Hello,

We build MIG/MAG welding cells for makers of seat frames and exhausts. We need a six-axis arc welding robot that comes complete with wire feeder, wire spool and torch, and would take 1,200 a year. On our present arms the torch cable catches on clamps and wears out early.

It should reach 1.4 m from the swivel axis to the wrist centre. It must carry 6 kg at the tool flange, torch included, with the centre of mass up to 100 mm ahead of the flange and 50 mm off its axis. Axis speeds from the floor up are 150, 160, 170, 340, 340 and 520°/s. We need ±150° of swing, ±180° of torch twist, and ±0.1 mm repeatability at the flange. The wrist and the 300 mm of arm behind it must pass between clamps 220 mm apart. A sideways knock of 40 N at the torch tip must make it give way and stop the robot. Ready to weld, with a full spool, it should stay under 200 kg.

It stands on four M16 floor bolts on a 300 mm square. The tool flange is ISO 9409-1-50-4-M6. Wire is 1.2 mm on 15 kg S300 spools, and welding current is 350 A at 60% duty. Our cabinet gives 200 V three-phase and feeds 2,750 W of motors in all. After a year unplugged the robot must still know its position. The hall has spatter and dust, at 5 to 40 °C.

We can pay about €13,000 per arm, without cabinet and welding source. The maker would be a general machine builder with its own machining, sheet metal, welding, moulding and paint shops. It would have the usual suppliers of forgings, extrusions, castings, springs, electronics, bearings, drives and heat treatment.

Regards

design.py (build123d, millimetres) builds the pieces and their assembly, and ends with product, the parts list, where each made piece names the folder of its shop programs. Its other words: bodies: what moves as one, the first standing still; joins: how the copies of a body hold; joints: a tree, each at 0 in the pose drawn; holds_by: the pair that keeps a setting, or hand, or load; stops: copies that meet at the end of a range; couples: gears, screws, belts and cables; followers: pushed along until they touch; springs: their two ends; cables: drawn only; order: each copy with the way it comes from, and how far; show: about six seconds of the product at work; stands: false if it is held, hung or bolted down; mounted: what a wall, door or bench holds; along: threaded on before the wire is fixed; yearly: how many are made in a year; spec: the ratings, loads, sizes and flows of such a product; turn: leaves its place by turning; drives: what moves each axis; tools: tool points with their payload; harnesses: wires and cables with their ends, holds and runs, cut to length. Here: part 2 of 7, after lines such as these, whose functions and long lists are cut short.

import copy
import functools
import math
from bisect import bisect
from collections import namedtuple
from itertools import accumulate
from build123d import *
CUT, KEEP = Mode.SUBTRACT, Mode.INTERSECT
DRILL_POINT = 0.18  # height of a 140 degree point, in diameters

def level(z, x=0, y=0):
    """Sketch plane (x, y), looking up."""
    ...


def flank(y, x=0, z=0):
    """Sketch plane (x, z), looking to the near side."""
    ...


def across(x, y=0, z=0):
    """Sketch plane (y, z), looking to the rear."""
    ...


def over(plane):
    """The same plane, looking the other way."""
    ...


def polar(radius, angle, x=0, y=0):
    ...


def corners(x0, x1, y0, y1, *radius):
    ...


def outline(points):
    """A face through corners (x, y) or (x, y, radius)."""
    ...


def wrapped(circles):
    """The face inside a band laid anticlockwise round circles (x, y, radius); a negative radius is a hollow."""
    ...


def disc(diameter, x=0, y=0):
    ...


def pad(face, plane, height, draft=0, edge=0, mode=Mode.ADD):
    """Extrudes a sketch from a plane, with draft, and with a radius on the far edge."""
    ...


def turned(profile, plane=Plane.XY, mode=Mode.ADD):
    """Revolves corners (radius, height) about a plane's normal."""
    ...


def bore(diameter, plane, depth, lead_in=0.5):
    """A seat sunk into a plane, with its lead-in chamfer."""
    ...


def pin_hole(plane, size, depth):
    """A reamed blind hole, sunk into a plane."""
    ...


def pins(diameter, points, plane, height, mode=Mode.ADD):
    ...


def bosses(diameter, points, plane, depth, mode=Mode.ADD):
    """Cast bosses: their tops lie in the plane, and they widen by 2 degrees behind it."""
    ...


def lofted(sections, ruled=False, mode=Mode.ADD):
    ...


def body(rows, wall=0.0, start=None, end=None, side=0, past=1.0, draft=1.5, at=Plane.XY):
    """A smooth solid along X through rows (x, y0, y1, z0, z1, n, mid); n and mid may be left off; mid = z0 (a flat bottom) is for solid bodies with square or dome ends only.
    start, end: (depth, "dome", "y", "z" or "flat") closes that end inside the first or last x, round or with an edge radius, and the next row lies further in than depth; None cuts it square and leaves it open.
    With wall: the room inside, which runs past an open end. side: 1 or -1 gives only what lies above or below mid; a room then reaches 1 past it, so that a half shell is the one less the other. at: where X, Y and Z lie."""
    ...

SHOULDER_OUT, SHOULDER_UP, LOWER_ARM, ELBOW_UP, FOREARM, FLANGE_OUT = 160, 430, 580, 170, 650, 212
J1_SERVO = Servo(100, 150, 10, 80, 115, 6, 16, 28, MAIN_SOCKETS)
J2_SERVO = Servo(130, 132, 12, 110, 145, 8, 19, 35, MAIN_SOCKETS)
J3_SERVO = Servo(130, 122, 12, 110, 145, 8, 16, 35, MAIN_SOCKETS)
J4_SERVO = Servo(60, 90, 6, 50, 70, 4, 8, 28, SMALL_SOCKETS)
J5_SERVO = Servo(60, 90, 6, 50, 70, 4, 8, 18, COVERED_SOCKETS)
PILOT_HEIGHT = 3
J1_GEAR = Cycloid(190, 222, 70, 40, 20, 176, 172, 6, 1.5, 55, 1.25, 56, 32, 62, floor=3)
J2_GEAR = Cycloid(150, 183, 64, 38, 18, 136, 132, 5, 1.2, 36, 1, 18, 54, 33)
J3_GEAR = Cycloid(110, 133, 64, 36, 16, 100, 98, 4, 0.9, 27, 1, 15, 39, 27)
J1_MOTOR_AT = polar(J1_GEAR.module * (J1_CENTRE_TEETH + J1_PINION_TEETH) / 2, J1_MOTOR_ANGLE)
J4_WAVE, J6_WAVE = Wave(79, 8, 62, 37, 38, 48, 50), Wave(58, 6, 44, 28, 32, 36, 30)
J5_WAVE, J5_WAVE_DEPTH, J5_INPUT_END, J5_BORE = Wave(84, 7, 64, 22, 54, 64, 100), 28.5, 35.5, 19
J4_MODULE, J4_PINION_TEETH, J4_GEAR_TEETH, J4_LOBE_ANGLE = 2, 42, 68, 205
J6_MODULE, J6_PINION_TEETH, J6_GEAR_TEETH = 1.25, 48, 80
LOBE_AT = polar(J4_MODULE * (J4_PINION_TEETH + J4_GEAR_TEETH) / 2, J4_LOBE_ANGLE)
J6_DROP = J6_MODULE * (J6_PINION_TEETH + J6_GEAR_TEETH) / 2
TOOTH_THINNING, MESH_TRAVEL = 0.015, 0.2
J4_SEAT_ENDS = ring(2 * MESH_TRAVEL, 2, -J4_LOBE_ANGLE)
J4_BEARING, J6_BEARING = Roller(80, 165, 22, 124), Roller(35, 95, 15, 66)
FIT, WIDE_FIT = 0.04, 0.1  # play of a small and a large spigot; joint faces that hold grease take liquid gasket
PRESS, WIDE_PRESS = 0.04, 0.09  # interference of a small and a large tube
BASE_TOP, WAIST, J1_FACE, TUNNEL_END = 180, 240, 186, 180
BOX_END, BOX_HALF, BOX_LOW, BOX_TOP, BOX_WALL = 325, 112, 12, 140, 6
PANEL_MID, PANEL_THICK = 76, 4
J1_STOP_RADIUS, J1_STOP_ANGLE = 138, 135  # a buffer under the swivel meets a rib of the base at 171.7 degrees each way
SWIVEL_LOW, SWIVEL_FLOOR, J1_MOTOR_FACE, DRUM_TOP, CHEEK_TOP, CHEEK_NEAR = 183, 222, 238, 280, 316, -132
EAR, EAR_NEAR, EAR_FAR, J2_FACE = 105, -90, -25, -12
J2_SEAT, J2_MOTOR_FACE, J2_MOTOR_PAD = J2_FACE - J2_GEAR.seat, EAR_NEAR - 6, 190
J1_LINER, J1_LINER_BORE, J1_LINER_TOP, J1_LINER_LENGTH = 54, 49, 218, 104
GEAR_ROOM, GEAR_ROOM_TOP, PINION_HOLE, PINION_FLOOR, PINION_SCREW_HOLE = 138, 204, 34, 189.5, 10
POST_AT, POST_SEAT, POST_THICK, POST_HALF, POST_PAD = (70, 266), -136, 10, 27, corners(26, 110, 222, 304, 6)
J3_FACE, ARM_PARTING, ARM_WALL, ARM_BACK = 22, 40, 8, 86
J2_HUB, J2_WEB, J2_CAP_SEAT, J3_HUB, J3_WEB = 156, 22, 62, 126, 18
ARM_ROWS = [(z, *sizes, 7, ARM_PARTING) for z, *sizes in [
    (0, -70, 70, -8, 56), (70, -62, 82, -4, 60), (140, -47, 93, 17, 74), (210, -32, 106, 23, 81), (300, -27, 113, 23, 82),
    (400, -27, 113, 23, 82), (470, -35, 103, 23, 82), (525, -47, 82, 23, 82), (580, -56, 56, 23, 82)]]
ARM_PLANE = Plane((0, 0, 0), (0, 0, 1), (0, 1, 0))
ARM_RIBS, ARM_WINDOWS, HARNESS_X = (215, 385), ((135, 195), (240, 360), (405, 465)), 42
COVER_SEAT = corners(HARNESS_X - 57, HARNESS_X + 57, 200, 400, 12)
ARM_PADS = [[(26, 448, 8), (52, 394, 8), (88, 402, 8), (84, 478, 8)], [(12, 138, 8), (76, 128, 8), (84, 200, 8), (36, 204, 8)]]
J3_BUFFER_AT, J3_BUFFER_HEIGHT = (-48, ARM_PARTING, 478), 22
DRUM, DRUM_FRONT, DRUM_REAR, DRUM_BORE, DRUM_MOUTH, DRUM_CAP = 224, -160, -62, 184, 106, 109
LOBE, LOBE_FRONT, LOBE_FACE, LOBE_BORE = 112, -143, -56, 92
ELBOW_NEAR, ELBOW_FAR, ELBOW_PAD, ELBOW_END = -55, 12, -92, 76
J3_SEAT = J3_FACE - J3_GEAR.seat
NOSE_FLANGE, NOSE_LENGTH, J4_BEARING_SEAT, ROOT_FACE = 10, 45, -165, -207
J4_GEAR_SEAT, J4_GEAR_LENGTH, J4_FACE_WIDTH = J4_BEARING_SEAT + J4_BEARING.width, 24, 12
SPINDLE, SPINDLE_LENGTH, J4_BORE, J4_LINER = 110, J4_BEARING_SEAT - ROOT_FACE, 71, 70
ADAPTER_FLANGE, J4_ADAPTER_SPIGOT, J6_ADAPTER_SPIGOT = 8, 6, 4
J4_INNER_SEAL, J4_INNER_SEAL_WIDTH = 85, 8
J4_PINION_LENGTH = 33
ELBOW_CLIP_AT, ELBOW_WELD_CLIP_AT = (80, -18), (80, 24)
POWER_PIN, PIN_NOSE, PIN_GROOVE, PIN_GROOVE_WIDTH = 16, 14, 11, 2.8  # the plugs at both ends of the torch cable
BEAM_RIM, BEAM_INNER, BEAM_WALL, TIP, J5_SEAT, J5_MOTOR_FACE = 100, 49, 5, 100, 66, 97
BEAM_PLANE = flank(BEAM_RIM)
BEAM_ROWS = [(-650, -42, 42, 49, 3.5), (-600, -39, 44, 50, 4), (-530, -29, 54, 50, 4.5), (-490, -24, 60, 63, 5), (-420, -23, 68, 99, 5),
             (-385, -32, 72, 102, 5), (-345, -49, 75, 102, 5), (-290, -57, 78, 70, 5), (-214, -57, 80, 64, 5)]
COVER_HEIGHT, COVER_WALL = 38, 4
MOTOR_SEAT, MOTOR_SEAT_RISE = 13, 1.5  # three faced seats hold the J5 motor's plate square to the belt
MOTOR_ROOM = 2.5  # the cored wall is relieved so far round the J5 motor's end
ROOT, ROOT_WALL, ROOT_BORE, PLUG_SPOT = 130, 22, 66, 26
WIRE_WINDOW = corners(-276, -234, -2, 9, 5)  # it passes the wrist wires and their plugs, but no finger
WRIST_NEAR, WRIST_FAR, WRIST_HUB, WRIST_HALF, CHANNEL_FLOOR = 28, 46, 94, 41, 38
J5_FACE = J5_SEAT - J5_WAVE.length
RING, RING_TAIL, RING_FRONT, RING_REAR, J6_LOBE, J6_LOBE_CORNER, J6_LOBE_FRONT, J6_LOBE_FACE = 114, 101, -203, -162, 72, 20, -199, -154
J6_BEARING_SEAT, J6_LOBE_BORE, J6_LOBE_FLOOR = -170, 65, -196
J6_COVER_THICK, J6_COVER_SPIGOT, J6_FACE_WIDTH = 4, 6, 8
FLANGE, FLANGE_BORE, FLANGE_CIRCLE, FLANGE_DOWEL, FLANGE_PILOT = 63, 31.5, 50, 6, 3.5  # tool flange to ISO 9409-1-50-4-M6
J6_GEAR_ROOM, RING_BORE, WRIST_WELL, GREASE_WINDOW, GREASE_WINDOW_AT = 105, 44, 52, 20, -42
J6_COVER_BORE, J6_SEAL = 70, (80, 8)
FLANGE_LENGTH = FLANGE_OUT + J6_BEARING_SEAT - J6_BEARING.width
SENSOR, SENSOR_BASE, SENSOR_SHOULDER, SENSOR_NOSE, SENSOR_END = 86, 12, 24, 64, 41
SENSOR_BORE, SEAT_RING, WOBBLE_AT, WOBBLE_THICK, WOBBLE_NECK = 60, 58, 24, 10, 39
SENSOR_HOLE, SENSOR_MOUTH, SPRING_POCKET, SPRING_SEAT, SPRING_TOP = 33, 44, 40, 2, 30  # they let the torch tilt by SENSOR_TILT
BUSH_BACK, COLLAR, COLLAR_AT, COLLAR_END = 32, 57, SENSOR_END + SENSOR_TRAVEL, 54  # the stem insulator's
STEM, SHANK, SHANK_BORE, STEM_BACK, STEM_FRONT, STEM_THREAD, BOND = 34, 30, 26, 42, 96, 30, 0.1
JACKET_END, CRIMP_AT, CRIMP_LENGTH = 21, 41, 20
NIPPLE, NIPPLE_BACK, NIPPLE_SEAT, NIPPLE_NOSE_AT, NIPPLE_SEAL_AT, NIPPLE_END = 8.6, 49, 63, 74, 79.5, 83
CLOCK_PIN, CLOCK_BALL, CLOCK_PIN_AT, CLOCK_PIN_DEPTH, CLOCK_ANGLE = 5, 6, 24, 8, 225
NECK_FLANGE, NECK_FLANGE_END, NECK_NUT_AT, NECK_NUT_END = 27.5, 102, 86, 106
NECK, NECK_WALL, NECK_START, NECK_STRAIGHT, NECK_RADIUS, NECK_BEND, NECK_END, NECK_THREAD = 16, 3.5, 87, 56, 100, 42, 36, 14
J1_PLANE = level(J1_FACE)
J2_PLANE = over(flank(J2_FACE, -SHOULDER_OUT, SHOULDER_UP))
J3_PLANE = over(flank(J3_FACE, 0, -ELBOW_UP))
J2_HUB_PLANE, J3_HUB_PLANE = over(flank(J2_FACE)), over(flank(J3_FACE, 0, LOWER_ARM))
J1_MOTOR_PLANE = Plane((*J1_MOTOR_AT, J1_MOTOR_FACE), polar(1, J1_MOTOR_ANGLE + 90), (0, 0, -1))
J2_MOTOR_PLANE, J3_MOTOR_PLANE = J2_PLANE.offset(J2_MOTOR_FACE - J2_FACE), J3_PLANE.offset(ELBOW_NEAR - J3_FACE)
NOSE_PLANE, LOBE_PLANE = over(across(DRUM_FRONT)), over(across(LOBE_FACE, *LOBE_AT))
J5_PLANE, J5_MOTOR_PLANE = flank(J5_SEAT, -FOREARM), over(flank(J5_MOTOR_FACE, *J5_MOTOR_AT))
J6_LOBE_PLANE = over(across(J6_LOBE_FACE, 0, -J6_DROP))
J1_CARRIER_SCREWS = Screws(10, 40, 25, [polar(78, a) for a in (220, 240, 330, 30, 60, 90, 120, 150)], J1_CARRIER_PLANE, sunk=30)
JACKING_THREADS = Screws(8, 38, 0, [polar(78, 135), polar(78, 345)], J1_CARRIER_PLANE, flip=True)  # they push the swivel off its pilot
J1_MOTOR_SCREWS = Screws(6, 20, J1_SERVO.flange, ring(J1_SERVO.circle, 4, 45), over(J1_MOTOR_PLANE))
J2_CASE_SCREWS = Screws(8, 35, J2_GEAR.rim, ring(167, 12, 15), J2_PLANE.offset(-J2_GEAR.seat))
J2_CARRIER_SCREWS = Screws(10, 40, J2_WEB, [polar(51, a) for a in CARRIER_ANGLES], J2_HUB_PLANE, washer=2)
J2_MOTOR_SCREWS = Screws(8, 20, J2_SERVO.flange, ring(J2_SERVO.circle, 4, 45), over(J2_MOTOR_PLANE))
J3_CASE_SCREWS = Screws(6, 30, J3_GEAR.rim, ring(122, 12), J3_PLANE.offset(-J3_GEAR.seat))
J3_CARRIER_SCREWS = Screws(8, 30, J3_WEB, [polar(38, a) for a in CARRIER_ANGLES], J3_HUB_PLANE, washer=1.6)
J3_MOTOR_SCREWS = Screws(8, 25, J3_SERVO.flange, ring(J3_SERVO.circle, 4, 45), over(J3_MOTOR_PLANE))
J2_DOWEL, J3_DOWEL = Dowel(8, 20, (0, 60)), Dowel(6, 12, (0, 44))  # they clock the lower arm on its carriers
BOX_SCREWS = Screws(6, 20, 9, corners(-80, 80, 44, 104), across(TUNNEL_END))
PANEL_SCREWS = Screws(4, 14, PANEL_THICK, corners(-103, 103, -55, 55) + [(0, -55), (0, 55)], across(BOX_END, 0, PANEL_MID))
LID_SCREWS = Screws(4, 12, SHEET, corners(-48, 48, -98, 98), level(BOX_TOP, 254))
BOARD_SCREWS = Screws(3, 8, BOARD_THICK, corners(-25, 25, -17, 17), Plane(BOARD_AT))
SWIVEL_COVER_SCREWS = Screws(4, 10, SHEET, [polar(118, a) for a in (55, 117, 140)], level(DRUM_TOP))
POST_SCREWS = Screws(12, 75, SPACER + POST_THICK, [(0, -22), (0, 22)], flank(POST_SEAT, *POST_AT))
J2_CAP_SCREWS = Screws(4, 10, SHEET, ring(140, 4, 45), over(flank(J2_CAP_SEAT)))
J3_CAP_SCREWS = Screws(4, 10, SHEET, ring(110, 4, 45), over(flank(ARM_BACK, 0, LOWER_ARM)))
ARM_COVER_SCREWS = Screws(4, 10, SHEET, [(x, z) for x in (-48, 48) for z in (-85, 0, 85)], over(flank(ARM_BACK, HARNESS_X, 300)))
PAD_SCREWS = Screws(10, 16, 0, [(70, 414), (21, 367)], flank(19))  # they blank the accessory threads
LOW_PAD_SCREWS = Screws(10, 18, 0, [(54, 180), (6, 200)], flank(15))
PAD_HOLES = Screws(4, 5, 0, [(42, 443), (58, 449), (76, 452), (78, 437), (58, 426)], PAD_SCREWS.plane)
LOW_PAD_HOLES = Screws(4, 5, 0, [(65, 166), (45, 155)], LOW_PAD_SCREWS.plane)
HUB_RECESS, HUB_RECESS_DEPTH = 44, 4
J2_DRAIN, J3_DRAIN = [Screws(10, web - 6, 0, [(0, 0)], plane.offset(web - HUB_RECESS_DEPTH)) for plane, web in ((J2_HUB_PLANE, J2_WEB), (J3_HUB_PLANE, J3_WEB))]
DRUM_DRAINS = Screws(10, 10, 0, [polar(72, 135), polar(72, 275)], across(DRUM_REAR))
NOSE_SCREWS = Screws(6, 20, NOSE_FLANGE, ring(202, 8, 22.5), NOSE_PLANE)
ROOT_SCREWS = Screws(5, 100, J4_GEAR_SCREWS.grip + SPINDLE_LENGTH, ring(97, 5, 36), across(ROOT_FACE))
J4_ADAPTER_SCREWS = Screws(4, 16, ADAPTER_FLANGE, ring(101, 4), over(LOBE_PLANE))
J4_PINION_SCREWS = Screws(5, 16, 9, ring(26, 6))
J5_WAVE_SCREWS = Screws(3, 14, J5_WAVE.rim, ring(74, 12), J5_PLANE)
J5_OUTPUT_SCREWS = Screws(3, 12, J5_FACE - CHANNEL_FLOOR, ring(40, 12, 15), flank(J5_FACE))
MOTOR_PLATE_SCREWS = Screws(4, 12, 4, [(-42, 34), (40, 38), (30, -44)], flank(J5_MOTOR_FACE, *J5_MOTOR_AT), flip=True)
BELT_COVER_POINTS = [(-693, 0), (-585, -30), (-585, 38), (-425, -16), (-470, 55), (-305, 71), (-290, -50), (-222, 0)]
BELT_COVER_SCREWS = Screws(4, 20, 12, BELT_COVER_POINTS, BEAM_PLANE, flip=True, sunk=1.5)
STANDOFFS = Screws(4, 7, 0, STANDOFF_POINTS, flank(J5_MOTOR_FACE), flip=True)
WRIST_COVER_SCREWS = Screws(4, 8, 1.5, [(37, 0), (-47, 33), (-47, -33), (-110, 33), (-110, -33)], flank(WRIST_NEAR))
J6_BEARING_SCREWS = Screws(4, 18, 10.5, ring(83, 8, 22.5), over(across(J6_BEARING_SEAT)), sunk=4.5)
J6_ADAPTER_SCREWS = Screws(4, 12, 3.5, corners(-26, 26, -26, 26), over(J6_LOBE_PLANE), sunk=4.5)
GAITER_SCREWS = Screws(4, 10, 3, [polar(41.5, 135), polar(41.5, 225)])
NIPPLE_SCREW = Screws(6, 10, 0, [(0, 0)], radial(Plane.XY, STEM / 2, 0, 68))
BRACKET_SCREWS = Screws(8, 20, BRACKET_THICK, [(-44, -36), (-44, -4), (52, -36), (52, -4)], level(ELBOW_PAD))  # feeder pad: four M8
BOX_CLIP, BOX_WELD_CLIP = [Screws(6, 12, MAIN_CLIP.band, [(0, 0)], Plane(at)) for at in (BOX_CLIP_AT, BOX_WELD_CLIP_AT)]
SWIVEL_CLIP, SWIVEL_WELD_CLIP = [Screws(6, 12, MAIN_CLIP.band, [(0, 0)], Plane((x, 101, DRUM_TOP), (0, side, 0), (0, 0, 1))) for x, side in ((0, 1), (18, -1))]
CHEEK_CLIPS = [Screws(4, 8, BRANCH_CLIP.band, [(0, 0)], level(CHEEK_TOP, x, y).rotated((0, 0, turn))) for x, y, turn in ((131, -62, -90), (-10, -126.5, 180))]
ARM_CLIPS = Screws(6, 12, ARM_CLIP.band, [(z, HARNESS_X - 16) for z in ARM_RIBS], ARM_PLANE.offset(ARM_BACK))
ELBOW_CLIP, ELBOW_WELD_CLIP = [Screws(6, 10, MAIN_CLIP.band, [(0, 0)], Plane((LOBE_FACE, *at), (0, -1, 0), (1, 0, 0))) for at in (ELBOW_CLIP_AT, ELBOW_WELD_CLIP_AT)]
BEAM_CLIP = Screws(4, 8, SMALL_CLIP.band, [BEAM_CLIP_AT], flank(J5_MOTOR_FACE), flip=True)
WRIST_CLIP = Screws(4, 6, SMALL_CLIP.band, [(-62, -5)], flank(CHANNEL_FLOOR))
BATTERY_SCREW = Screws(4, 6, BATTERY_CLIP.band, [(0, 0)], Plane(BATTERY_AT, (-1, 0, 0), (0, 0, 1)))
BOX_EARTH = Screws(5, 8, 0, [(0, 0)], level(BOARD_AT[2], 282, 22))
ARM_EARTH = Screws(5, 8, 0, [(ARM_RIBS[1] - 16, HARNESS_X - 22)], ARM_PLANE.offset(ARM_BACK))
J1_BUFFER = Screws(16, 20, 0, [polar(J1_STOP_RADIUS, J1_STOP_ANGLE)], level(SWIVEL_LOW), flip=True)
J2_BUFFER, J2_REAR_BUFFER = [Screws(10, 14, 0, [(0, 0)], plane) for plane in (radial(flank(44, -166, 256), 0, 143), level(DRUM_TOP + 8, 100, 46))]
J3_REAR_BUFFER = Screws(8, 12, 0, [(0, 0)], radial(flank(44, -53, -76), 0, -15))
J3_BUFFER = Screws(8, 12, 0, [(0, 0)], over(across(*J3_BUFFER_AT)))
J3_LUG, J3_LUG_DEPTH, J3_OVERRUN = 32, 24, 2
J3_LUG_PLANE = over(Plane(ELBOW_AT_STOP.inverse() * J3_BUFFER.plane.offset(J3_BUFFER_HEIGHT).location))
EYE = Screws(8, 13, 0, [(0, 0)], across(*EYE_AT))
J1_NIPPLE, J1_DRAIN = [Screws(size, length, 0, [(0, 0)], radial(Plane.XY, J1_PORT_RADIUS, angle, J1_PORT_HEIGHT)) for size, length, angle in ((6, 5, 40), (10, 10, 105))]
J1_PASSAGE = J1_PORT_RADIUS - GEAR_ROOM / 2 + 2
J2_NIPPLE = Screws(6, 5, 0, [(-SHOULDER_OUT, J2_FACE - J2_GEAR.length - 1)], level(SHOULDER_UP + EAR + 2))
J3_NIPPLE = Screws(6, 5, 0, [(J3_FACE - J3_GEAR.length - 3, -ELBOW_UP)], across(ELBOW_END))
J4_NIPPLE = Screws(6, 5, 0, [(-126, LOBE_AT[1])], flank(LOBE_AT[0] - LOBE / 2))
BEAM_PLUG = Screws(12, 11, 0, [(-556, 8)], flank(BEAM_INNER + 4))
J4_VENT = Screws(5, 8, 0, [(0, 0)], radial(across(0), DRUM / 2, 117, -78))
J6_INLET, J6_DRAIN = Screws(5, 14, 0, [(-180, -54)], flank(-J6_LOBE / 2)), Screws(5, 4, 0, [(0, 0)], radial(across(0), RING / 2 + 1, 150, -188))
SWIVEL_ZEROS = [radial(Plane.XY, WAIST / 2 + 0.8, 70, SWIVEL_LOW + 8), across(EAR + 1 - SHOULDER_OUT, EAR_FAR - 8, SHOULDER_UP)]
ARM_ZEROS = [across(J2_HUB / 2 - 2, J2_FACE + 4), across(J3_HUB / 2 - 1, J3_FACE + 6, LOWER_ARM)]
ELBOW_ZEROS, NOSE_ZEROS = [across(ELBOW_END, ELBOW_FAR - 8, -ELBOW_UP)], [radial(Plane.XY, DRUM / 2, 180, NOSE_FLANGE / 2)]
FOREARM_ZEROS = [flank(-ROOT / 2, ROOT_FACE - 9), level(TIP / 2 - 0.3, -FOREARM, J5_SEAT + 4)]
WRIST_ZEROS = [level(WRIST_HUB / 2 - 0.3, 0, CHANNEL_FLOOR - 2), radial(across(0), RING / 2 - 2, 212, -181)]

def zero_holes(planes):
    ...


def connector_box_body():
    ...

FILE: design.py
@functools.cache
def connector_box_room():
    with BuildPart() as room:
        half = BOX_HALF - BOX_WALL
        pad(outline(corners(-half, half, BOX_LOW + BOX_WALL, BOX_TOP - 8, 8)), across(BOX_END - 10), TUNNEL_END - BOX_END + 19, draft=1, edge=3)
        pad(outline(corners(-96, 96, PANEL_MID - 48, PANEL_MID + 48, 12)), across(BOX_END - 12), 22)
        pad(outline(corners(212, 296, -94, 94, 10)), level(BOX_TOP - 14), 24)
        pad(outline(corners(-66, 66, 26, 106, 14)), across(TUNNEL_END - 10), 20)
        bosses(9, BOARD_SCREWS.points, BOARD_SCREWS.plane, 14, CUT)
        for screws in (BATTERY_SCREW, BOX_EARTH):
            bosses(14, screws.points, screws.plane, 14, CUT)
        for screws in (BOX_CLIP, BOX_WELD_CLIP):
            bosses(14, screws.points, screws.plane, 32, CUT)
    return room.part


def make_connector_box():
    with BuildPart() as box:
        add(connector_box_body())
        add(connector_box_room(), mode=CUT)
        BOX_SCREWS.clear()
        for screws in (PANEL_SCREWS, LID_SCREWS, BOARD_SCREWS, BATTERY_SCREW, BOX_EARTH, BOX_CLIP, BOX_WELD_CLIP):
            screws.tap()
    return box.part


def cheek_section(z, front, near, rear, inset=0):
    """The swivel's near cheek, which runs from the ear's leg round the J1 motor."""
    return level(z) * outline([(front + inset, EAR_NEAR + 2 + inset, 10), (-70 + inset / 3, near + inset, 90),
                               (rear - 22 - inset, near + inset, 16), (rear - inset, -62, 30), (rear - 12 - inset, EAR_FAR - 4 - inset, 4),
                               (front + inset - 4, EAR_FAR - 4 - inset, 4)])


@functools.cache
def swivel_body():
    with BuildPart() as swivel:
        turned([(0, SWIVEL_LOW), (WAIST / 2, SWIVEL_LOW), (WAIST / 2 + 5, SWIVEL_FLOOR + 10, 100), (WAIST / 2 + 6, DRUM_TOP), (0, DRUM_TOP)])
        lofted([cheek_section(190, -128, -100, 96), cheek_section(220, -148, CHEEK_NEAR, 136), cheek_section(CHEEK_TOP, -198, CHEEK_NEAR, 138)], ruled=True)
        pad(wrapped([(-SHOULDER_OUT, SHOULDER_UP, EAR + 1), (-126, 203, 16), (-72, 203, 16)]), flank(EAR_FAR), EAR_FAR - EAR_NEAR, draft=1.5, edge=6)
        pad(outline(corners(-212, -150, 252, 294, 6)), flank(EAR_FAR), 56, draft=2, edge=3)  # front lug
        bosses(42, J2_BUFFER.points, J2_BUFFER.plane, 86)
        bosses(42, J2_REAR_BUFFER.points, J2_REAR_BUFFER.plane, 30)
        pad(wrapped([(*polar(J1_STOP_RADIUS, J1_STOP_ANGLE), 17), (*polar(100, J1_STOP_ANGLE), 24)]), level(SWIVEL_LOW), 34, draft=3, edge=4)  # J1 stop lug
        for port in (J1_NIPPLE, J1_DRAIN):
            bosses(20, port.points, port.plane, 6)
        pad(outline(POST_PAD), flank(CHEEK_NEAR + 8), CHEEK_NEAR + 8 - POST_SEAT, draft=3)  # spool post's pad
        pad(disc(J2_MOTOR_PAD), flank(EAR_NEAR, -SHOULDER_OUT, SHOULDER_UP), EAR_NEAR - J2_MOTOR_FACE, draft=10)
        bosses(16, J2_NIPPLE.points, J2_NIPPLE.plane, 6)
        bosses(24, EYE.points, EYE.plane, 16)
    return swivel.part


@functools.cache
def swivel_room():
    with BuildPart() as room:
        turned([(0, SWIVEL_FLOOR), (111, SWIVEL_FLOOR, 6), (111, DRUM_TOP + 0.5), (0, DRUM_TOP + 0.5)])
        pad(outline(corners(-130, -56, -42, -20)), level(SWIVEL_FLOOR), 70, mode=CUT)  # the ear's wall goes down to the floor
        lofted([cheek_section(232, -150, CHEEK_NEAR, 136, 10), cheek_section(CHEEK_TOP - 10, -190, CHEEK_NEAR, 137, 10)], ruled=True)
        pad(outline([(-48, -121, 10), (104, -121, 12), (126, -61, 20), (108, 0, 8), (-48, 0, 8)]), level(232), 100)
        bosses(102, [J1_MOTOR_AT], level(J1_MOTOR_FACE + 3), 22, CUT)
        bosses(22, J1_MOTOR_SCREWS.points, J1_MOTOR_SCREWS.plane.offset(3), 22, CUT)
        pad(outline(corners(-10, 28, 90, 125, 8)), level(SWIVEL_FLOOR), DRUM_TOP - SWIVEL_FLOOR + 1, mode=CUT)  # rib for the harness clips
        bosses(42, J2_REAR_BUFFER.points, J2_REAR_BUFFER.plane, 30, CUT)
    return room.part


def motor_seat_outline():
    return outline(corners(-52, 52, -52, 52, 12))


def make_swivel():
    with BuildPart() as swivel:
        add(swivel_body())
        add(swivel_room(), mode=CUT)
        bore(J1_GEAR.output, over(level(SWIVEL_LOW)), J1_FACE - SWIVEL_LOW)
        pins(GEAR_ROOM, [(0, 0)], J1_PLANE, GEAR_ROOM_TOP - J1_FACE, CUT)  # room for the centre gear
        bore(J1_LINER, over(level(GEAR_ROOM_TOP)), J1_LINER_TOP - GEAR_ROOM_TOP)
        pins(J1_LINER_BORE, [(0, 0)], J1_PLANE, 60, CUT)
        pins(PINION_HOLE, [J1_MOTOR_AT], level(PINION_FLOOR), 60, CUT)  # its floor keeps the grease inside the carrier's face
        pins(PINION_SCREW_HOLE, [J1_MOTOR_AT], J1_PLANE, 10, CUT)
        pad(motor_seat_outline(), over(J1_MOTOR_PLANE), 80, mode=CUT)
        bore(J1_SERVO.pilot, over(J1_MOTOR_PLANE), PILOT_HEIGHT + 1)
        bore(J2_GEAR.flange + 2, J2_PLANE.offset(EAR_FAR - J2_FACE), EAR_FAR - J2_SEAT)
        bore(J2_GEAR.body, J2_PLANE.offset(-J2_GEAR.seat), J2_GEAR.length - J2_GEAR.seat + 2)
        bore(J2_SERVO.pilot, over(J2_MOTOR_PLANE), 20)
        J1_CARRIER_SCREWS.clear()
        for screws in (JACKING_THREADS, J1_MOTOR_SCREWS, J2_CASE_SCREWS, J2_MOTOR_SCREWS, SWIVEL_COVER_SCREWS, POST_SCREWS, SWIVEL_CLIP, SWIVEL_WELD_CLIP, *CHEEK_CLIPS,
                       J1_BUFFER, J2_BUFFER, J2_REAR_BUFFER, EYE, J1_NIPPLE, J1_DRAIN, J2_NIPPLE):
            screws.tap()
        for port in (J1_NIPPLE, J1_DRAIN):  # grease passages
            pins(5, port.points, port.plane, -J1_PASSAGE, CUT)
        pins(3, J2_NIPPLE.points, J2_NIPPLE.plane, -34, CUT)
        pins(EYE.metric.drill, EYE.points, EYE.plane, -2 * EYE.length, CUT)
        zero_holes(SWIVEL_ZEROS)
    return swivel.part


@functools.cache
def lower_arm_body():
    with BuildPart() as arm:
        add(body(ARM_ROWS, at=ARM_PLANE))
        for height, hub, near, far in ((0, J2_HUB, J2_FACE - 3, J2_CAP_SEAT), (LOWER_ARM, J3_HUB, J3_FACE - 3, ARM_BACK)):
            turned([(0, near), (hub / 2 - 2, near), (hub / 2, ARM_PARTING), (hub / 2 - 2, far), (0, far)], over(flank(0, 0, height)))
            pad(disc(HUB_RECESS), flank(near, 0, height), -3 - HUB_RECESS_DEPTH, draft=10, mode=CUT)
        pad(outline(COVER_SEAT), flank(66), 66 - ARM_BACK, draft=3)  # seat of the harness cover
        for shape, screws in zip(ARM_PADS, (PAD_SCREWS, LOW_PAD_SCREWS)):  # accessory pads
            pad(outline(shape), flank(28), 28 - screws.plane.origin.Y, draft=3, edge=1.5)
            bosses(18, screws.points[1:], screws.plane, 28 - screws.plane.origin.Y)
        lofted([across(x, *J3_BUFFER_AT[1:]) * disc(d) for x, d in ((J3_BUFFER_AT[0], 30), (-28, 34))])  # buffer boss
    return arm.part


@functools.cache
def lower_arm_room():
    with BuildPart() as room:
        add(body(ARM_ROWS, ARM_WALL, at=ARM_PLANE))
        pad(outline(corners(-100, 150, 90, 505)), flank(-30), -140, mode=KEEP)
        for z in ARM_RIBS:
            pad(outline(corners(-100, 150, z - 6, z + 6)), flank(-30), -140, mode=CUT)
        for z0, z1 in ARM_WINDOWS:
            pad(outline(corners(HARNESS_X - 40, HARNESS_X + 28, z0, z1, 18)), flank(50), -45)
        bosses(22, [J3_BUFFER_AT[1:]], across(-22), 20, CUT)
    return room.part


ARM_DOWEL_HOLES = [(over(Plane(hub.location * Pos(dowel.at))), dowel.size, dowel.length / 2 + 1) for hub, dowel in ((J2_HUB_PLANE, J2_DOWEL), (J3_HUB_PLANE, J3_DOWEL))]


def make_lower_arm():
    with BuildPart() as arm:
        add(lower_arm_body())
        add(lower_arm_room(), mode=CUT)
        for gear, screws, cap in ((J2_GEAR, J2_CARRIER_SCREWS, J2_CAP_SCREWS), (J3_GEAR, J3_CARRIER_SCREWS, J3_CAP_SCREWS)):
            bore(gear.output, over(screws.plane).offset(3), 3)
            pins(gear.output - 6, [(0, 0)], screws.plane.offset(screws.grip), 70, CUT)  # well for the screw heads
            pad(disc(HUB_RECESS), screws.plane.offset(screws.grip), -HUB_RECESS_DEPTH, draft=10, mode=CUT)
            screws.clear()
            cap.tap()
        for screws in (ARM_COVER_SCREWS, ARM_CLIPS, PAD_SCREWS, LOW_PAD_SCREWS, PAD_HOLES, LOW_PAD_HOLES, J3_BUFFER, J2_DRAIN, J3_DRAIN, ARM_EARTH):
            screws.tap()
        for hole in ARM_DOWEL_HOLES:
            pin_hole(*hole)
        zero_holes(ARM_ZEROS)
    return arm.part


@functools.cache
def elbow_body():
    with BuildPart() as elbow:
        turned([(0, DRUM_FRONT), (DRUM / 2 - 2, DRUM_FRONT), (DRUM / 2, DRUM_REAR, 6), (0, DRUM_REAR)], across(0))
        turned([(0, LOBE_FRONT - 8), (26, LOBE_FRONT - 8, 3), (28, LOBE_FRONT, 3), (LOBE / 2 - 1, LOBE_FRONT, 8), (LOBE / 2 + 1, DRUM_REAR - 6),
                (LOBE / 2, LOBE_FACE), (0, LOBE_FACE)], across(0, *LOBE_AT))
        pad(outline([(-156, -70), (-156, -112, 10), (DRUM_REAR - 6, -248, 8), (ELBOW_END, -244, 60), (ELBOW_END, ELBOW_PAD), (DRUM_REAR - 6, ELBOW_PAD), (DRUM_REAR - 6, -70)]),
            flank(ELBOW_FAR), ELBOW_FAR - ELBOW_NEAR)  # J3 housing and its gusset
        lofted([level(z) * outline(corners(-152 + step, -102 - step, step - 20, 20 - step, 5)) for z, step in ((100, 0), (124, 5))])  # top pad
        bosses(20, [ELBOW_CLIP_AT, ELBOW_WELD_CLIP_AT], across(LOBE_FACE), 10)
        bosses(30, J3_REAR_BUFFER.points, J3_REAR_BUFFER.plane, 16)
        pad(wrapped([(0, 0, J3_LUG / 2), (ELBOW_FAR - ARM_PARTING, 0, J3_LUG / 2 + 1)]), J3_LUG_PLANE.offset(-J3_LUG_DEPTH), J3_LUG_DEPTH,
            draft=2, edge=2)  # J3 stop lug, webbed to the gusset
        bosses(14, J4_NIPPLE.points, J4_NIPPLE.plane, 5)
    return elbow.part


@functools.cache
def elbow_room():
    with BuildPart() as room:
        turned([(0, DRUM_FRONT - 10), (DRUM_BORE / 2 - 3, DRUM_FRONT - 10), (DRUM_BORE / 2 - 3, -142), (103, -142, 4), (104, DRUM_REAR - 9, 5),
                (DRUM_MOUTH / 2 - 3, DRUM_REAR - 9), (DRUM_MOUTH / 2 - 3, LOBE_FACE + 10), (0, LOBE_FACE + 10)], across(0))
        turned([(0, LOBE_FRONT + 7), (48, LOBE_FRONT + 7, 3), (48, DRUM_REAR - 12), (LOBE_BORE / 2 - 3, DRUM_REAR - 12),
                (LOBE_BORE / 2 - 3, LOBE_FACE + 10), (0, LOBE_FACE + 10)], across(0, *LOBE_AT))
        bosses(24, J3_REAR_BUFFER.points, over(J3_REAR_BUFFER.plane.offset(-24)), 12, CUT)
    return room.part


def make_elbow_housing():
    with BuildPart() as elbow:
        add(elbow_body())
        add(elbow_room(), mode=CUT)
        bore(DRUM_BORE, NOSE_PLANE, 19)
        pins(DRUM_MOUTH, [(0, 0)], across(DRUM_REAR - 10), 11, CUT)  # the forearm's screws go in through it
        pins(DRUM_CAP + 1, [(0, 0)], across(DRUM_REAR), LOBE_FACE - DRUM_REAR, CUT)
        bore(LOBE_BORE - 1, over(LOBE_PLANE), 2, lead_in=1)
        pad(wrapped([(*end, LOBE_BORE / 2) for end in J4_SEAT_ENDS]), LOBE_PLANE, 19, mode=CUT)
        bore(J3_GEAR.flange + 2, J3_PLANE.offset(ELBOW_FAR - J3_FACE), ELBOW_FAR - J3_SEAT)
        bore(J3_GEAR.body, J3_PLANE.offset(-J3_GEAR.seat), J3_SEAT - ELBOW_NEAR)
        bore(J3_SERVO.pilot, over(J3_MOTOR_PLANE), PILOT_HEIGHT)
        for screws in (NOSE_SCREWS, J4_ADAPTER_SCREWS, J3_CASE_SCREWS, J3_MOTOR_SCREWS, BRACKET_SCREWS, ELBOW_CLIP, ELBOW_WELD_CLIP, J3_REAR_BUFFER, J3_NIPPLE, J4_NIPPLE, J4_VENT, DRUM_DRAINS):
            screws.tap()
        zero_holes(ELBOW_ZEROS)
        pins(3, J3_NIPPLE.points, J3_NIPPLE.plane, -24, CUT)  # grease passage
    return elbow.part


@functools.cache
def nose_body():
    with BuildPart() as nose:
        turned([(0, -8), (DRUM_BORE / 2 - 1, -8), ((DRUM_BORE - WIDE_FIT) / 2, -7), ((DRUM_BORE - WIDE_FIT) / 2, 0), (DRUM / 2, 0), (DRUM / 2, NOSE_FLANGE - 1),
                (DRUM / 2 - 1, NOSE_FLANGE), (82, NOSE_FLANGE, 2), (80, 22, 3), (73, 24, 3), (70, NOSE_LENGTH), (0, NOSE_LENGTH)])
    return nose.part


@functools.cache
def forearm_body():
    with BuildPart() as forearm:
        turned([(0, ROOT_FACE), (ROOT / 2, ROOT_FACE), (ROOT / 2, -225, 2), (61, -229, 2), (66, -280, 200), (48, -372), (38, -372), (50, -280, 200),
                (48, ROOT_FACE - ROOT_WALL, 6), (0, ROOT_FACE - ROOT_WALL)], across(0))
        pad(outline([(-240, -80), (-262, -36, 60), (-380, 22), (-380, -80)]), level(-80), 160, mode=CUT)  # the scoop that lets the torch cable out
        add(beam(0))
        turned([(0, 0), (TIP / 2 + 1, 0), (TIP / 2 - 1, BEAM_RIM - BEAM_INNER, 3), (0, BEAM_RIM - BEAM_INNER)], flank(BEAM_RIM, -FOREARM))
    return forearm.part


def beam(wall, side=1):
    """The forearm's beam (side 1) or its belt cover (side -1); with a wall, the room inside."""
    rows = [(x, z0, z1, -COVER_HEIGHT, depth, (6, full), 0) for x, z0, z1, depth, full in BEAM_ROWS]
    drafted_end = Plane((rows[-1][0] - wall - 0.2, BEAM_RIM, 0), z_dir=(1, -0.025 * side, 0))
    return body(rows, wall, end=(14, "flat"), side=side, at=BEAM_PLANE).split(drafted_end, Keep.BOTTOM)


@functools.cache
def forearm_room():
    with BuildPart() as room:
        add(beam(BEAM_WALL))
        pad(servo_outline(J5_SERVO, MOTOR_ROOM), J5_MOTOR_PLANE.offset(2 * MOTOR_ROOM - J5_SERVO.length), -3 * MOTOR_ROOM, draft=2, edge=2)
        pins(TIP - 10, [(-FOREARM, 0)], flank(BEAM_RIM + 2), 70, CUT)
        for screws, size in ((BELT_COVER_SCREWS.on(BELT_COVER_SCREWS.plane.offset(2)), 15), (STANDOFFS, 11), (BEAM_CLIP, 11)):
            bosses(size, screws.points, screws.plane, 100, CUT)
        for x, z in MOTOR_PLATE_SCREWS.points:  # bosses webbed to the wall
            pad(wrapped([(x, z, 7), (x, z + math.copysign(30, z), 8)]), MOTOR_PLATE_SCREWS.plane.offset(-MOTOR_SEAT_RISE), -100, draft=-1.5, mode=CUT)
        bosses(MOTOR_SEAT, MOTOR_PLATE_SCREWS.points, MOTOR_PLATE_SCREWS.plane, MOTOR_SEAT_RISE, CUT)
        bosses(30, [(x, -z) for x, z in BEAM_PLUG.points], over(BEAM_PLUG.plane).offset(10), 12, CUT)
    return room.part


def make_forearm():
    with BuildPart() as forearm:
        add(forearm_body())
        add(forearm_room(), mode=CUT)
        pins(ROOT_BORE, [(0, 0)], across(ROOT_FACE), -ROOT_WALL - 1, CUT)
        bore(J4_BEARING.bore, across(ROOT_FACE), 4)
        pad(outline(WIRE_WINDOW), flank(20), -40, mode=CUT)
        bore(J5_WAVE.flange + 2, flank(BEAM_INNER, -FOREARM), J5_SEAT - BEAM_INNER)
        bore(J5_WAVE.body, J5_PLANE, BEAM_RIM - J5_SEAT)
        pins(PLUG_SPOT, BEAM_PLUG.points, BEAM_PLUG.plane, 8, CUT)
        for screws in (ROOT_SCREWS, J5_WAVE_SCREWS, BELT_COVER_SCREWS, MOTOR_PLATE_SCREWS, STANDOFFS, BEAM_CLIP, BEAM_PLUG):
            screws.tap()
        zero_holes(FOREARM_ZEROS)
    return forearm.part


def scallops(radius, floor):
    """Recesses for the heads of the belt cover's screws."""
    for x, z in BELT_COVER_POINTS:
        mouth = (x, z + math.copysign(12, z)) if z else (x + math.copysign(12, x + FOREARM), z)
        pad(wrapped([(x, z, radius), (*mouth, radius + 2)]), BEAM_PLANE.offset(-COVER_HEIGHT - 2), COVER_HEIGHT + 2 - floor, draft=2, mode=CUT)


@functools.cache
def belt_cover_body():
    with BuildPart() as cover:
        add(beam(0, -1))
        turned([(0, 0), (TIP / 2 + 1, 0), (TIP / 2 - 10, -COVER_HEIGHT - 1, 14), (0, -COVER_HEIGHT - 1)], flank(BEAM_RIM, -FOREARM))
        scallops(6.5, BELT_COVER_SCREWS.grip + BELT_COVER_SCREWS.sunk)
    return cover.part


@functools.cache
def belt_cover_room():
    with BuildPart() as room:
        add(beam(COVER_WALL, -1))
        turned([(0, 1), (TIP / 2 - 3, 1), (TIP / 2 - 13, COVER_WALL - COVER_HEIGHT - 1, 10), (0, COVER_WALL - COVER_HEIGHT - 1)], flank(BEAM_RIM, -FOREARM))
        scallops(6.5 + COVER_WALL, -2)
    return room.part


def make_belt_cover():
    with BuildPart() as cover:
        add(belt_cover_body())
        add(belt_cover_room(), mode=CUT)
        BELT_COVER_SCREWS.clear()
    return cover.part


def j6_adapter_outline():
    return outline(corners(-J6_LOBE / 2, J6_LOBE / 2, -J6_LOBE / 2, J6_LOBE / 2, J6_LOBE_CORNER))


def channel_outline():
    """The wire channel in the wrist's arm, as (x, z)."""
    return outline([(0, -11, 9), (0, 11, 9), (-146, 11, 16), (-146, -56, 9), (-124, -56, 9), (-124, -11, 10)])


@functools.cache
def wrist_blank():
    with BuildPart() as wrist:
        side, low = J6_LOBE / 2, -J6_DROP - J6_LOBE / 2
        turned([(0, RING_FRONT), (RING / 2, RING_FRONT), (RING / 2 - 0.5, -184, 100), (RING_TAIL / 2, RING_REAR, 3), (0, RING_REAR)], across(0).rotated((90, 0, 0)))
        lobe = outline([(-side, low, J6_LOBE_CORNER), (side, low, J6_LOBE_CORNER), (side, -20, 8), (-side, -20, 8)])
        pad(lobe, across(RING_REAR), J6_LOBE_FRONT - RING_REAR, edge=5)
        pad(j6_adapter_outline(), across(RING_REAR, 0, -J6_DROP), J6_LOBE_FACE - RING_REAR)
        pad(wrapped([(0, 0, WRIST_HUB / 2), (-70, WRIST_HALF + 100, -100), (-168, WRIST_HALF - 9, 6), (-168, 6 - WRIST_HALF, 6), (-70, -WRIST_HALF - 100, -100)]),
            flank(WRIST_NEAR), WRIST_NEAR - WRIST_FAR, draft=2, edge=3)
        bosses(16, J6_DRAIN.points, J6_DRAIN.plane, 5)
    return wrist.part

def make_wrist_body():
    with BuildPart() as wrist:
        add(wrist_blank())
        bore(J6_GEAR_ROOM, over(across(RING_FRONT)), J6_BEARING_SEAT - J6_BEARING.width - RING_FRONT)
        bore(J6_BEARING.outer, over(across(J6_BEARING_SEAT - J6_BEARING.width)), J6_BEARING.width)
        pins(RING_BORE, [(0, 0)], across(RING_FRONT), RING_REAR - RING_FRONT, CUT)
        pins(J6_BEARING.pitch + 4, [(0, 0)], across(J6_BEARING_SEAT), 1, CUT)  # relief for the inner ring
        pins(J6_LOBE_BORE + 2 * MESH_TRAVEL, [(0, 0)], J6_LOBE_PLANE, J6_LOBE_FACE - J6_LOBE_FLOOR, CUT)
        pins(GREASE_WINDOW, [(0, GREASE_WINDOW_AT)], across(RING_FRONT), J6_BEARING_SEAT - RING_FRONT, CUT)  # it takes away the web between the two bores
        bore(J5_WAVE.output, over(flank(WRIST_FAR)), WRIST_FAR - J5_FACE)
        pins(WRIST_WELL, [(0, 0)], flank(CHANNEL_FLOOR), CHANNEL_FLOOR - WRIST_NEAR, CUT)
        pad(channel_outline(), flank(CHANNEL_FLOOR), CHANNEL_FLOOR - WRIST_NEAR, mode=CUT)
        pins(J5_BORE - 2, [(0, 0)], flank(WRIST_FAR), 10, CUT)
        J5_OUTPUT_SCREWS.clear()
        for screws in (J6_BEARING_SCREWS, J6_ADAPTER_SCREWS, WRIST_COVER_SCREWS, WRIST_CLIP, GAITER_SCREWS.on(across(RING_REAR)), J6_INLET, J6_DRAIN):
            screws.tap()
        zero_holes(WRIST_ZEROS)
    return wrist.part


# ---------------------------------------------------------------- turned pieces
# Each has its outside and its bore as (diameter, height) from the lowest end up; a third number rounds that corner.
Round = namedtuple("Round", "outside inside")


def liner(outer, inner, length, press=PRESS):
    """A cable tube with a lead-in at the end that is pressed home on z = 0."""
    return Round([(outer + press, -length), (outer + press, -1), (outer - 0.6, 0)], [(inner + 2, -length), (inner, 1 - length), (inner, -0.5), (inner + 1, 0)])


J1_LINER_SHAPE, J5_LINER_SHAPE = liner(J1_LINER, J1_LINER_BORE, J1_LINER_LENGTH, WIDE_PRESS), liner(J5_BORE - 2, 14, 81)
J4_LINER_LENGTH = DRUM_REAR - ROOT_FACE - 4
J4_TUBE = liner(J4_LINER, 64, J4_LINER_LENGTH, WIDE_PRESS)
J4_LINER_SHAPE = J4_TUBE._replace(outside=[(J4_LINER - 2, -J4_LINER_LENGTH), (J4_LINER + WIDE_PRESS, 3 - J4_LINER_LENGTH), *J4_TUBE.outside[1:]])  # its taper opens the inner seal's lip
NOSE_INSIDE = [(J4_BEARING.outer + 1, -8), (J4_BEARING.outer, -7.5), (J4_BEARING.outer, DRUM_FRONT - J4_BEARING_SEAT), (126, DRUM_FRONT - J4_BEARING_SEAT),
               (126, NOSE_LENGTH - 12), (130, NOSE_LENGTH - 12), (130, NOSE_LENGTH - 1), (131, NOSE_LENGTH)]
J4_SPIGOT, J4_SEAL_FLOOR = J4_BEARING.bore - FIT, J4_GEAR_LENGTH - J4_INNER_SEAL_WIDTH
SPINDLE_SHAPE = Round([(J4_SPIGOT - 1, -3.5), (J4_SPIGOT, -3), (J4_SPIGOT, 0), (SPINDLE - 2, 0), (SPINDLE, 2), (SPINDLE, SPINDLE_LENGTH - 2), (SPINDLE - 2, SPINDLE_LENGTH),
                       (J4_SPIGOT, SPINDLE_LENGTH), (J4_SPIGOT, SPINDLE_LENGTH + 5.5), (J4_SPIGOT - 1, SPINDLE_LENGTH + 6)], [(J4_BORE, -3.5), (J4_BORE, SPINDLE_LENGTH + 6)])
J4_GEAR_TIP, J4_PINION_TIP = J4_MODULE * (J4_GEAR_TEETH + 2), J4_MODULE * (J4_PINION_TEETH + 2)
J6_GEAR_TIP, J6_PINION_TIP = J6_MODULE * (J6_GEAR_TEETH + 2), J6_MODULE * (J6_PINION_TEETH + 2)
J4_GEAR_FACE, J4_PINION_FACE = (J4_GEAR_LENGTH - J4_FACE_WIDTH, J4_GEAR_LENGTH), (J4_PINION_LENGTH - J4_FACE_WIDTH - 2, J4_PINION_LENGTH)
J6_GEAR_FACE, J6_PINION_FACE = (2 - FLANGE_LENGTH, 2 - FLANGE_LENGTH + J6_FACE_WIDTH), (-2, J6_FACE_WIDTH + 1)
J4_GEAR_SHAPE = Round([(J4_SPIGOT - 1, -6), (J4_SPIGOT, -5.5), (J4_SPIGOT, 0), (SPINDLE, 0), (SPINDLE, J4_GEAR_FACE[0], 1), (J4_GEAR_TIP, J4_GEAR_FACE[0]), (J4_GEAR_TIP, J4_GEAR_LENGTH)],
                      [(J4_BORE, -6), (J4_BORE, J4_SEAL_FLOOR), (J4_INNER_SEAL, J4_SEAL_FLOOR), (J4_INNER_SEAL, J4_GEAR_LENGTH - 0.5), (J4_INNER_SEAL + 1, J4_GEAR_LENGTH)])
J4_PINION_SHAPE = Round([(47, -2), (48, -1.5), (48, J4_PINION_FACE[0], 1), (J4_PINION_TIP, J4_PINION_FACE[0]), (J4_PINION_TIP, J4_PINION_LENGTH)],
                        [(J4_WAVE.output + 1, -2), (J4_WAVE.output, -1.5), (J4_WAVE.output, 0), (16, 0), (16, J4_PINION_SCREWS.grip), (37, J4_PINION_SCREWS.grip), (37, J4_PINION_LENGTH)])
J6_PINION_SHAPE = Round([(J6_PINION_TIP, J6_PINION_FACE[0]), (J6_PINION_TIP, J6_PINION_FACE[1])],
                        [(J6_WAVE.output + 1, -2), (J6_WAVE.output, -1.5), (J6_WAVE.output, 0), (11, 0), (11, J6_PINION_FACE[1])])
TOOL_FLANGE_SHAPE = Round([(J6_BEARING.bore - 1, -FLANGE_LENGTH - 4), (J6_BEARING.bore - FIT, -FLANGE_LENGTH - 3.5), (J6_BEARING.bore - FIT, -FLANGE_LENGTH), (58, -FLANGE_LENGTH),
                           (58, J6_GEAR_FACE[0]), (J6_GEAR_TIP, J6_GEAR_FACE[0]), (J6_GEAR_TIP, J6_GEAR_FACE[1]), (FLANGE - FIT, J6_GEAR_FACE[1]), (FLANGE - FIT, -0.5), (FLANGE - 1, 0)],
                          [(FLANGE_BORE, -FLANGE_LENGTH - 4), (FLANGE_BORE, 0)])
DRUM_CAP_SHAPE = Round([(DRUM_MOUTH - 0.6, -9), (DRUM_MOUTH + WIDE_PRESS, -8), (DRUM_MOUTH + WIDE_PRESS, 0), (DRUM_CAP, 0), (DRUM_CAP, 3)],
                       [(J4_LINER + 1, -9), (J4_LINER, -8.5), (J4_LINER, 0), (64, 0), (64, 1), (68, 3)])
J6_SEAL_FLOOR = J6_COVER_THICK - J6_SEAL[1]
FRONT_COVER_SHAPE = Round([(J6_GEAR_ROOM - 0.6, -J6_COVER_SPIGOT), (J6_GEAR_ROOM + WIDE_PRESS, 1 - J6_COVER_SPIGOT), (J6_GEAR_ROOM + WIDE_PRESS, 0), (RING, 0), (RING, J6_COVER_THICK - 1), (RING - 2, J6_COVER_THICK)],
                          [(J6_COVER_BORE, -J6_COVER_SPIGOT), (J6_COVER_BORE, J6_SEAL_FLOOR), (J6_SEAL[0], J6_SEAL_FLOOR), (J6_SEAL[0], J6_COVER_THICK - 0.5), (J6_SEAL[0] + 1, J6_COVER_THICK)])
J4_ADAPTER_SHAPE = Round([(109, -ADAPTER_FLANGE), (110, 0.5 - ADAPTER_FLANGE), (110, 0), (LOBE_BORE - WIDE_FIT, 0), (LOBE_BORE - WIDE_FIT, J4_ADAPTER_SPIGOT - 0.5), (LOBE_BORE - 1, J4_ADAPTER_SPIGOT)],
                         [(J4_SERVO.pilot + 1, -ADAPTER_FLANGE), (J4_SERVO.pilot, 0.5 - ADAPTER_FLANGE), (J4_SERVO.pilot, -4), (J4_WAVE.spigot, -4),
                          (J4_WAVE.spigot, J4_ADAPTER_SPIGOT - 0.5), (J4_WAVE.spigot + 1, J4_ADAPTER_SPIGOT)])
SENSOR_BASE_SHAPE = Round([(SENSOR - 2, -FLANGE_PILOT), (SENSOR, 1 - FLANGE_PILOT), (SENSOR, SENSOR_BASE), (SENSOR_BORE - FIT, SENSOR_BASE), (SENSOR_BORE - FIT, SENSOR_BASE + 1.5), (SENSOR_BORE - 1, SENSOR_BASE + 2)],
                          [(FLANGE + 1, -FLANGE_PILOT), (FLANGE, 0.5 - FLANGE_PILOT), (FLANGE, 0), (SENSOR_HOLE, 0), (SENSOR_HOLE, SPRING_SEAT), (SPRING_POCKET, SPRING_SEAT), (SPRING_POCKET, SENSOR_BASE + 2)])
WOBBLE_SEAT = WOBBLE_AT + WOBBLE_THICK
WOBBLE_RIM, WOBBLE_FACE = (SEAT_RING - 4, WOBBLE_SEAT - 3), (SEAT_RING - 10, WOBBLE_SEAT)
SEAT_RING_AT, SEAT_RING_END = WOBBLE_SEAT - 4, WOBBLE_SEAT + 3
SENSOR_HOUSING_SHAPE = Round([(SENSOR - 1, SENSOR_BASE), (SENSOR, SENSOR_BASE + 0.5), (SENSOR, SENSOR_SHOULDER, 8), (SENSOR_NOSE, SENSOR_SHOULDER + (SENSOR - SENSOR_NOSE) / 2),
                              (SENSOR_NOSE, SENSOR_END - 0.5), (SENSOR_NOSE - 1, SENSOR_END)],
                             [(SENSOR_BORE + 1, SENSOR_BASE), (SENSOR_BORE, SENSOR_BASE + 0.5), (SENSOR_BORE, SEAT_RING_AT - 2), (SEAT_RING, SEAT_RING_AT), (SEAT_RING, SEAT_RING_END),
                              (SENSOR_MOUTH + 1, SEAT_RING_END), (SENSOR_MOUTH + 1, SENSOR_END)])
# Seat and wobble plate are hardened and ground; their cones centre the torch after a knock, and their flat faces square it
SENSOR_SEAT_SHAPE = Round([(SEAT_RING + PRESS, SEAT_RING_AT), (SEAT_RING + PRESS, SEAT_RING_END - 0.7), (SEAT_RING - 1, SEAT_RING_END)],
                          [(SEAT_RING - 2, SEAT_RING_AT), WOBBLE_FACE, (SENSOR_MOUTH, WOBBLE_SEAT), (SENSOR_MOUTH, SEAT_RING_END)])
WOBBLE_PLATE_SHAPE = Round([(WOBBLE_RIM[0], WOBBLE_AT), WOBBLE_RIM, WOBBLE_FACE, (WOBBLE_NECK, WOBBLE_SEAT, 1), (WOBBLE_NECK, COLLAR_AT)],
                           [(SPRING_POCKET, WOBBLE_AT), (SPRING_POCKET, SPRING_TOP, 0.5), (STEM, SPRING_TOP), (STEM, COLLAR_AT - 0.5), (STEM + 1, COLLAR_AT)])
STEM_INSULATOR_SHAPE = Round([(STEM - 1, BUSH_BACK), (STEM - BOND, BUSH_BACK + 0.5), (STEM - BOND, COLLAR_AT), (COLLAR, COLLAR_AT), (COLLAR, COLLAR_END)],
                             [(SHANK + 1.5, BUSH_BACK), (SHANK, BUSH_BACK + 2), (SHANK, COLLAR_END - 0.5), (SHANK + 1, COLLAR_END)])  # its collar carries the switches and ends the torch's travel
CLOCK_PLANE, CLOCK_SLOT, CLOCK_SLOT_END, CLOCK_SLOT_DEPTH = level(SENSOR_BASE + 2, *polar(CLOCK_PIN_AT, CLOCK_ANGLE)), CLOCK_BALL + 0.03, CLOCK_PIN_AT - 2, WOBBLE_THICK + 1.5
NECK_SEAL_AT = NECK_START - 1.6  # the neck's end squeezes a 2 mm O-ring by a fifth
SOCKET_DRILL, SOCKET_END = PIN_NOSE - 1, NIPPLE_END + 0.5
TORCH_STEM_SHAPE = Round([(SHANK - 1, STEM_BACK), (SHANK - BOND, STEM_BACK + 0.5), (SHANK - BOND, COLLAR_END), (STEM, COLLAR_END),
                          (STEM, NECK_NUT_AT - 4), (STEM_THREAD, NECK_NUT_AT - 4), (STEM_THREAD, STEM_FRONT - 1), (STEM_THREAD - 2, STEM_FRONT)],
                         [(SHANK_BORE + 1, STEM_BACK), (SHANK_BORE, STEM_BACK + 0.5), (SHANK_BORE, NIPPLE_SEAT), (POWER_PIN + 1, NIPPLE_SEAT), (POWER_PIN, NIPPLE_SEAT + 0.5),
                          (POWER_PIN, NIPPLE_NOSE_AT), (PIN_NOSE, NIPPLE_NOSE_AT + 3), (PIN_NOSE, SOCKET_END), (SOCKET_DRILL, SOCKET_END), (8, SOCKET_END + DRILL_POINT * (SOCKET_DRILL - 8)),
                          (8, NECK_SEAL_AT), (14.4, NECK_SEAL_AT), (14.4, NECK_START), (NECK + 0.1, NECK_START), (NECK + 0.1, STEM_FRONT - 0.5), (NECK + 1, STEM_FRONT)])
NECK_FLANGE_SHAPE = Round([(NECK_FLANGE, STEM_FRONT), (NECK_FLANGE, NECK_FLANGE_END)], [(NECK + 0.1, STEM_FRONT), (NECK + 0.1, NECK_FLANGE_END)])  # its face carries the current
NECK_NUT_SHAPE = Round([(STEM + PRESS, NECK_NUT_AT), (STEM + PRESS, NECK_NUT_END - 1), (STEM - 1, NECK_NUT_END)],
                       [(STEM_THREAD, NECK_NUT_AT), (STEM_THREAD, STEM_FRONT + 3), (STEM_THREAD - 1.5, STEM_FRONT + 3), (STEM_THREAD - 1.5, NECK_FLANGE_END),
                        (NECK + 3, NECK_FLANGE_END), (NECK + 3, NECK_NUT_END)])  # M30 x 1.5
# The cable's nipple plugs into the stem: a set screw on its flat presses it to the bore, which passes the current, and an O-ring seals the gas
NIPPLE_COLLAR, NIPPLE_FLAT, NIPPLE_FLAT_WIDTH = CRIMP_AT + CRIMP_LENGTH, NIPPLE_SCREW.plane.offset(-NIPPLE_SCREW.length), 8
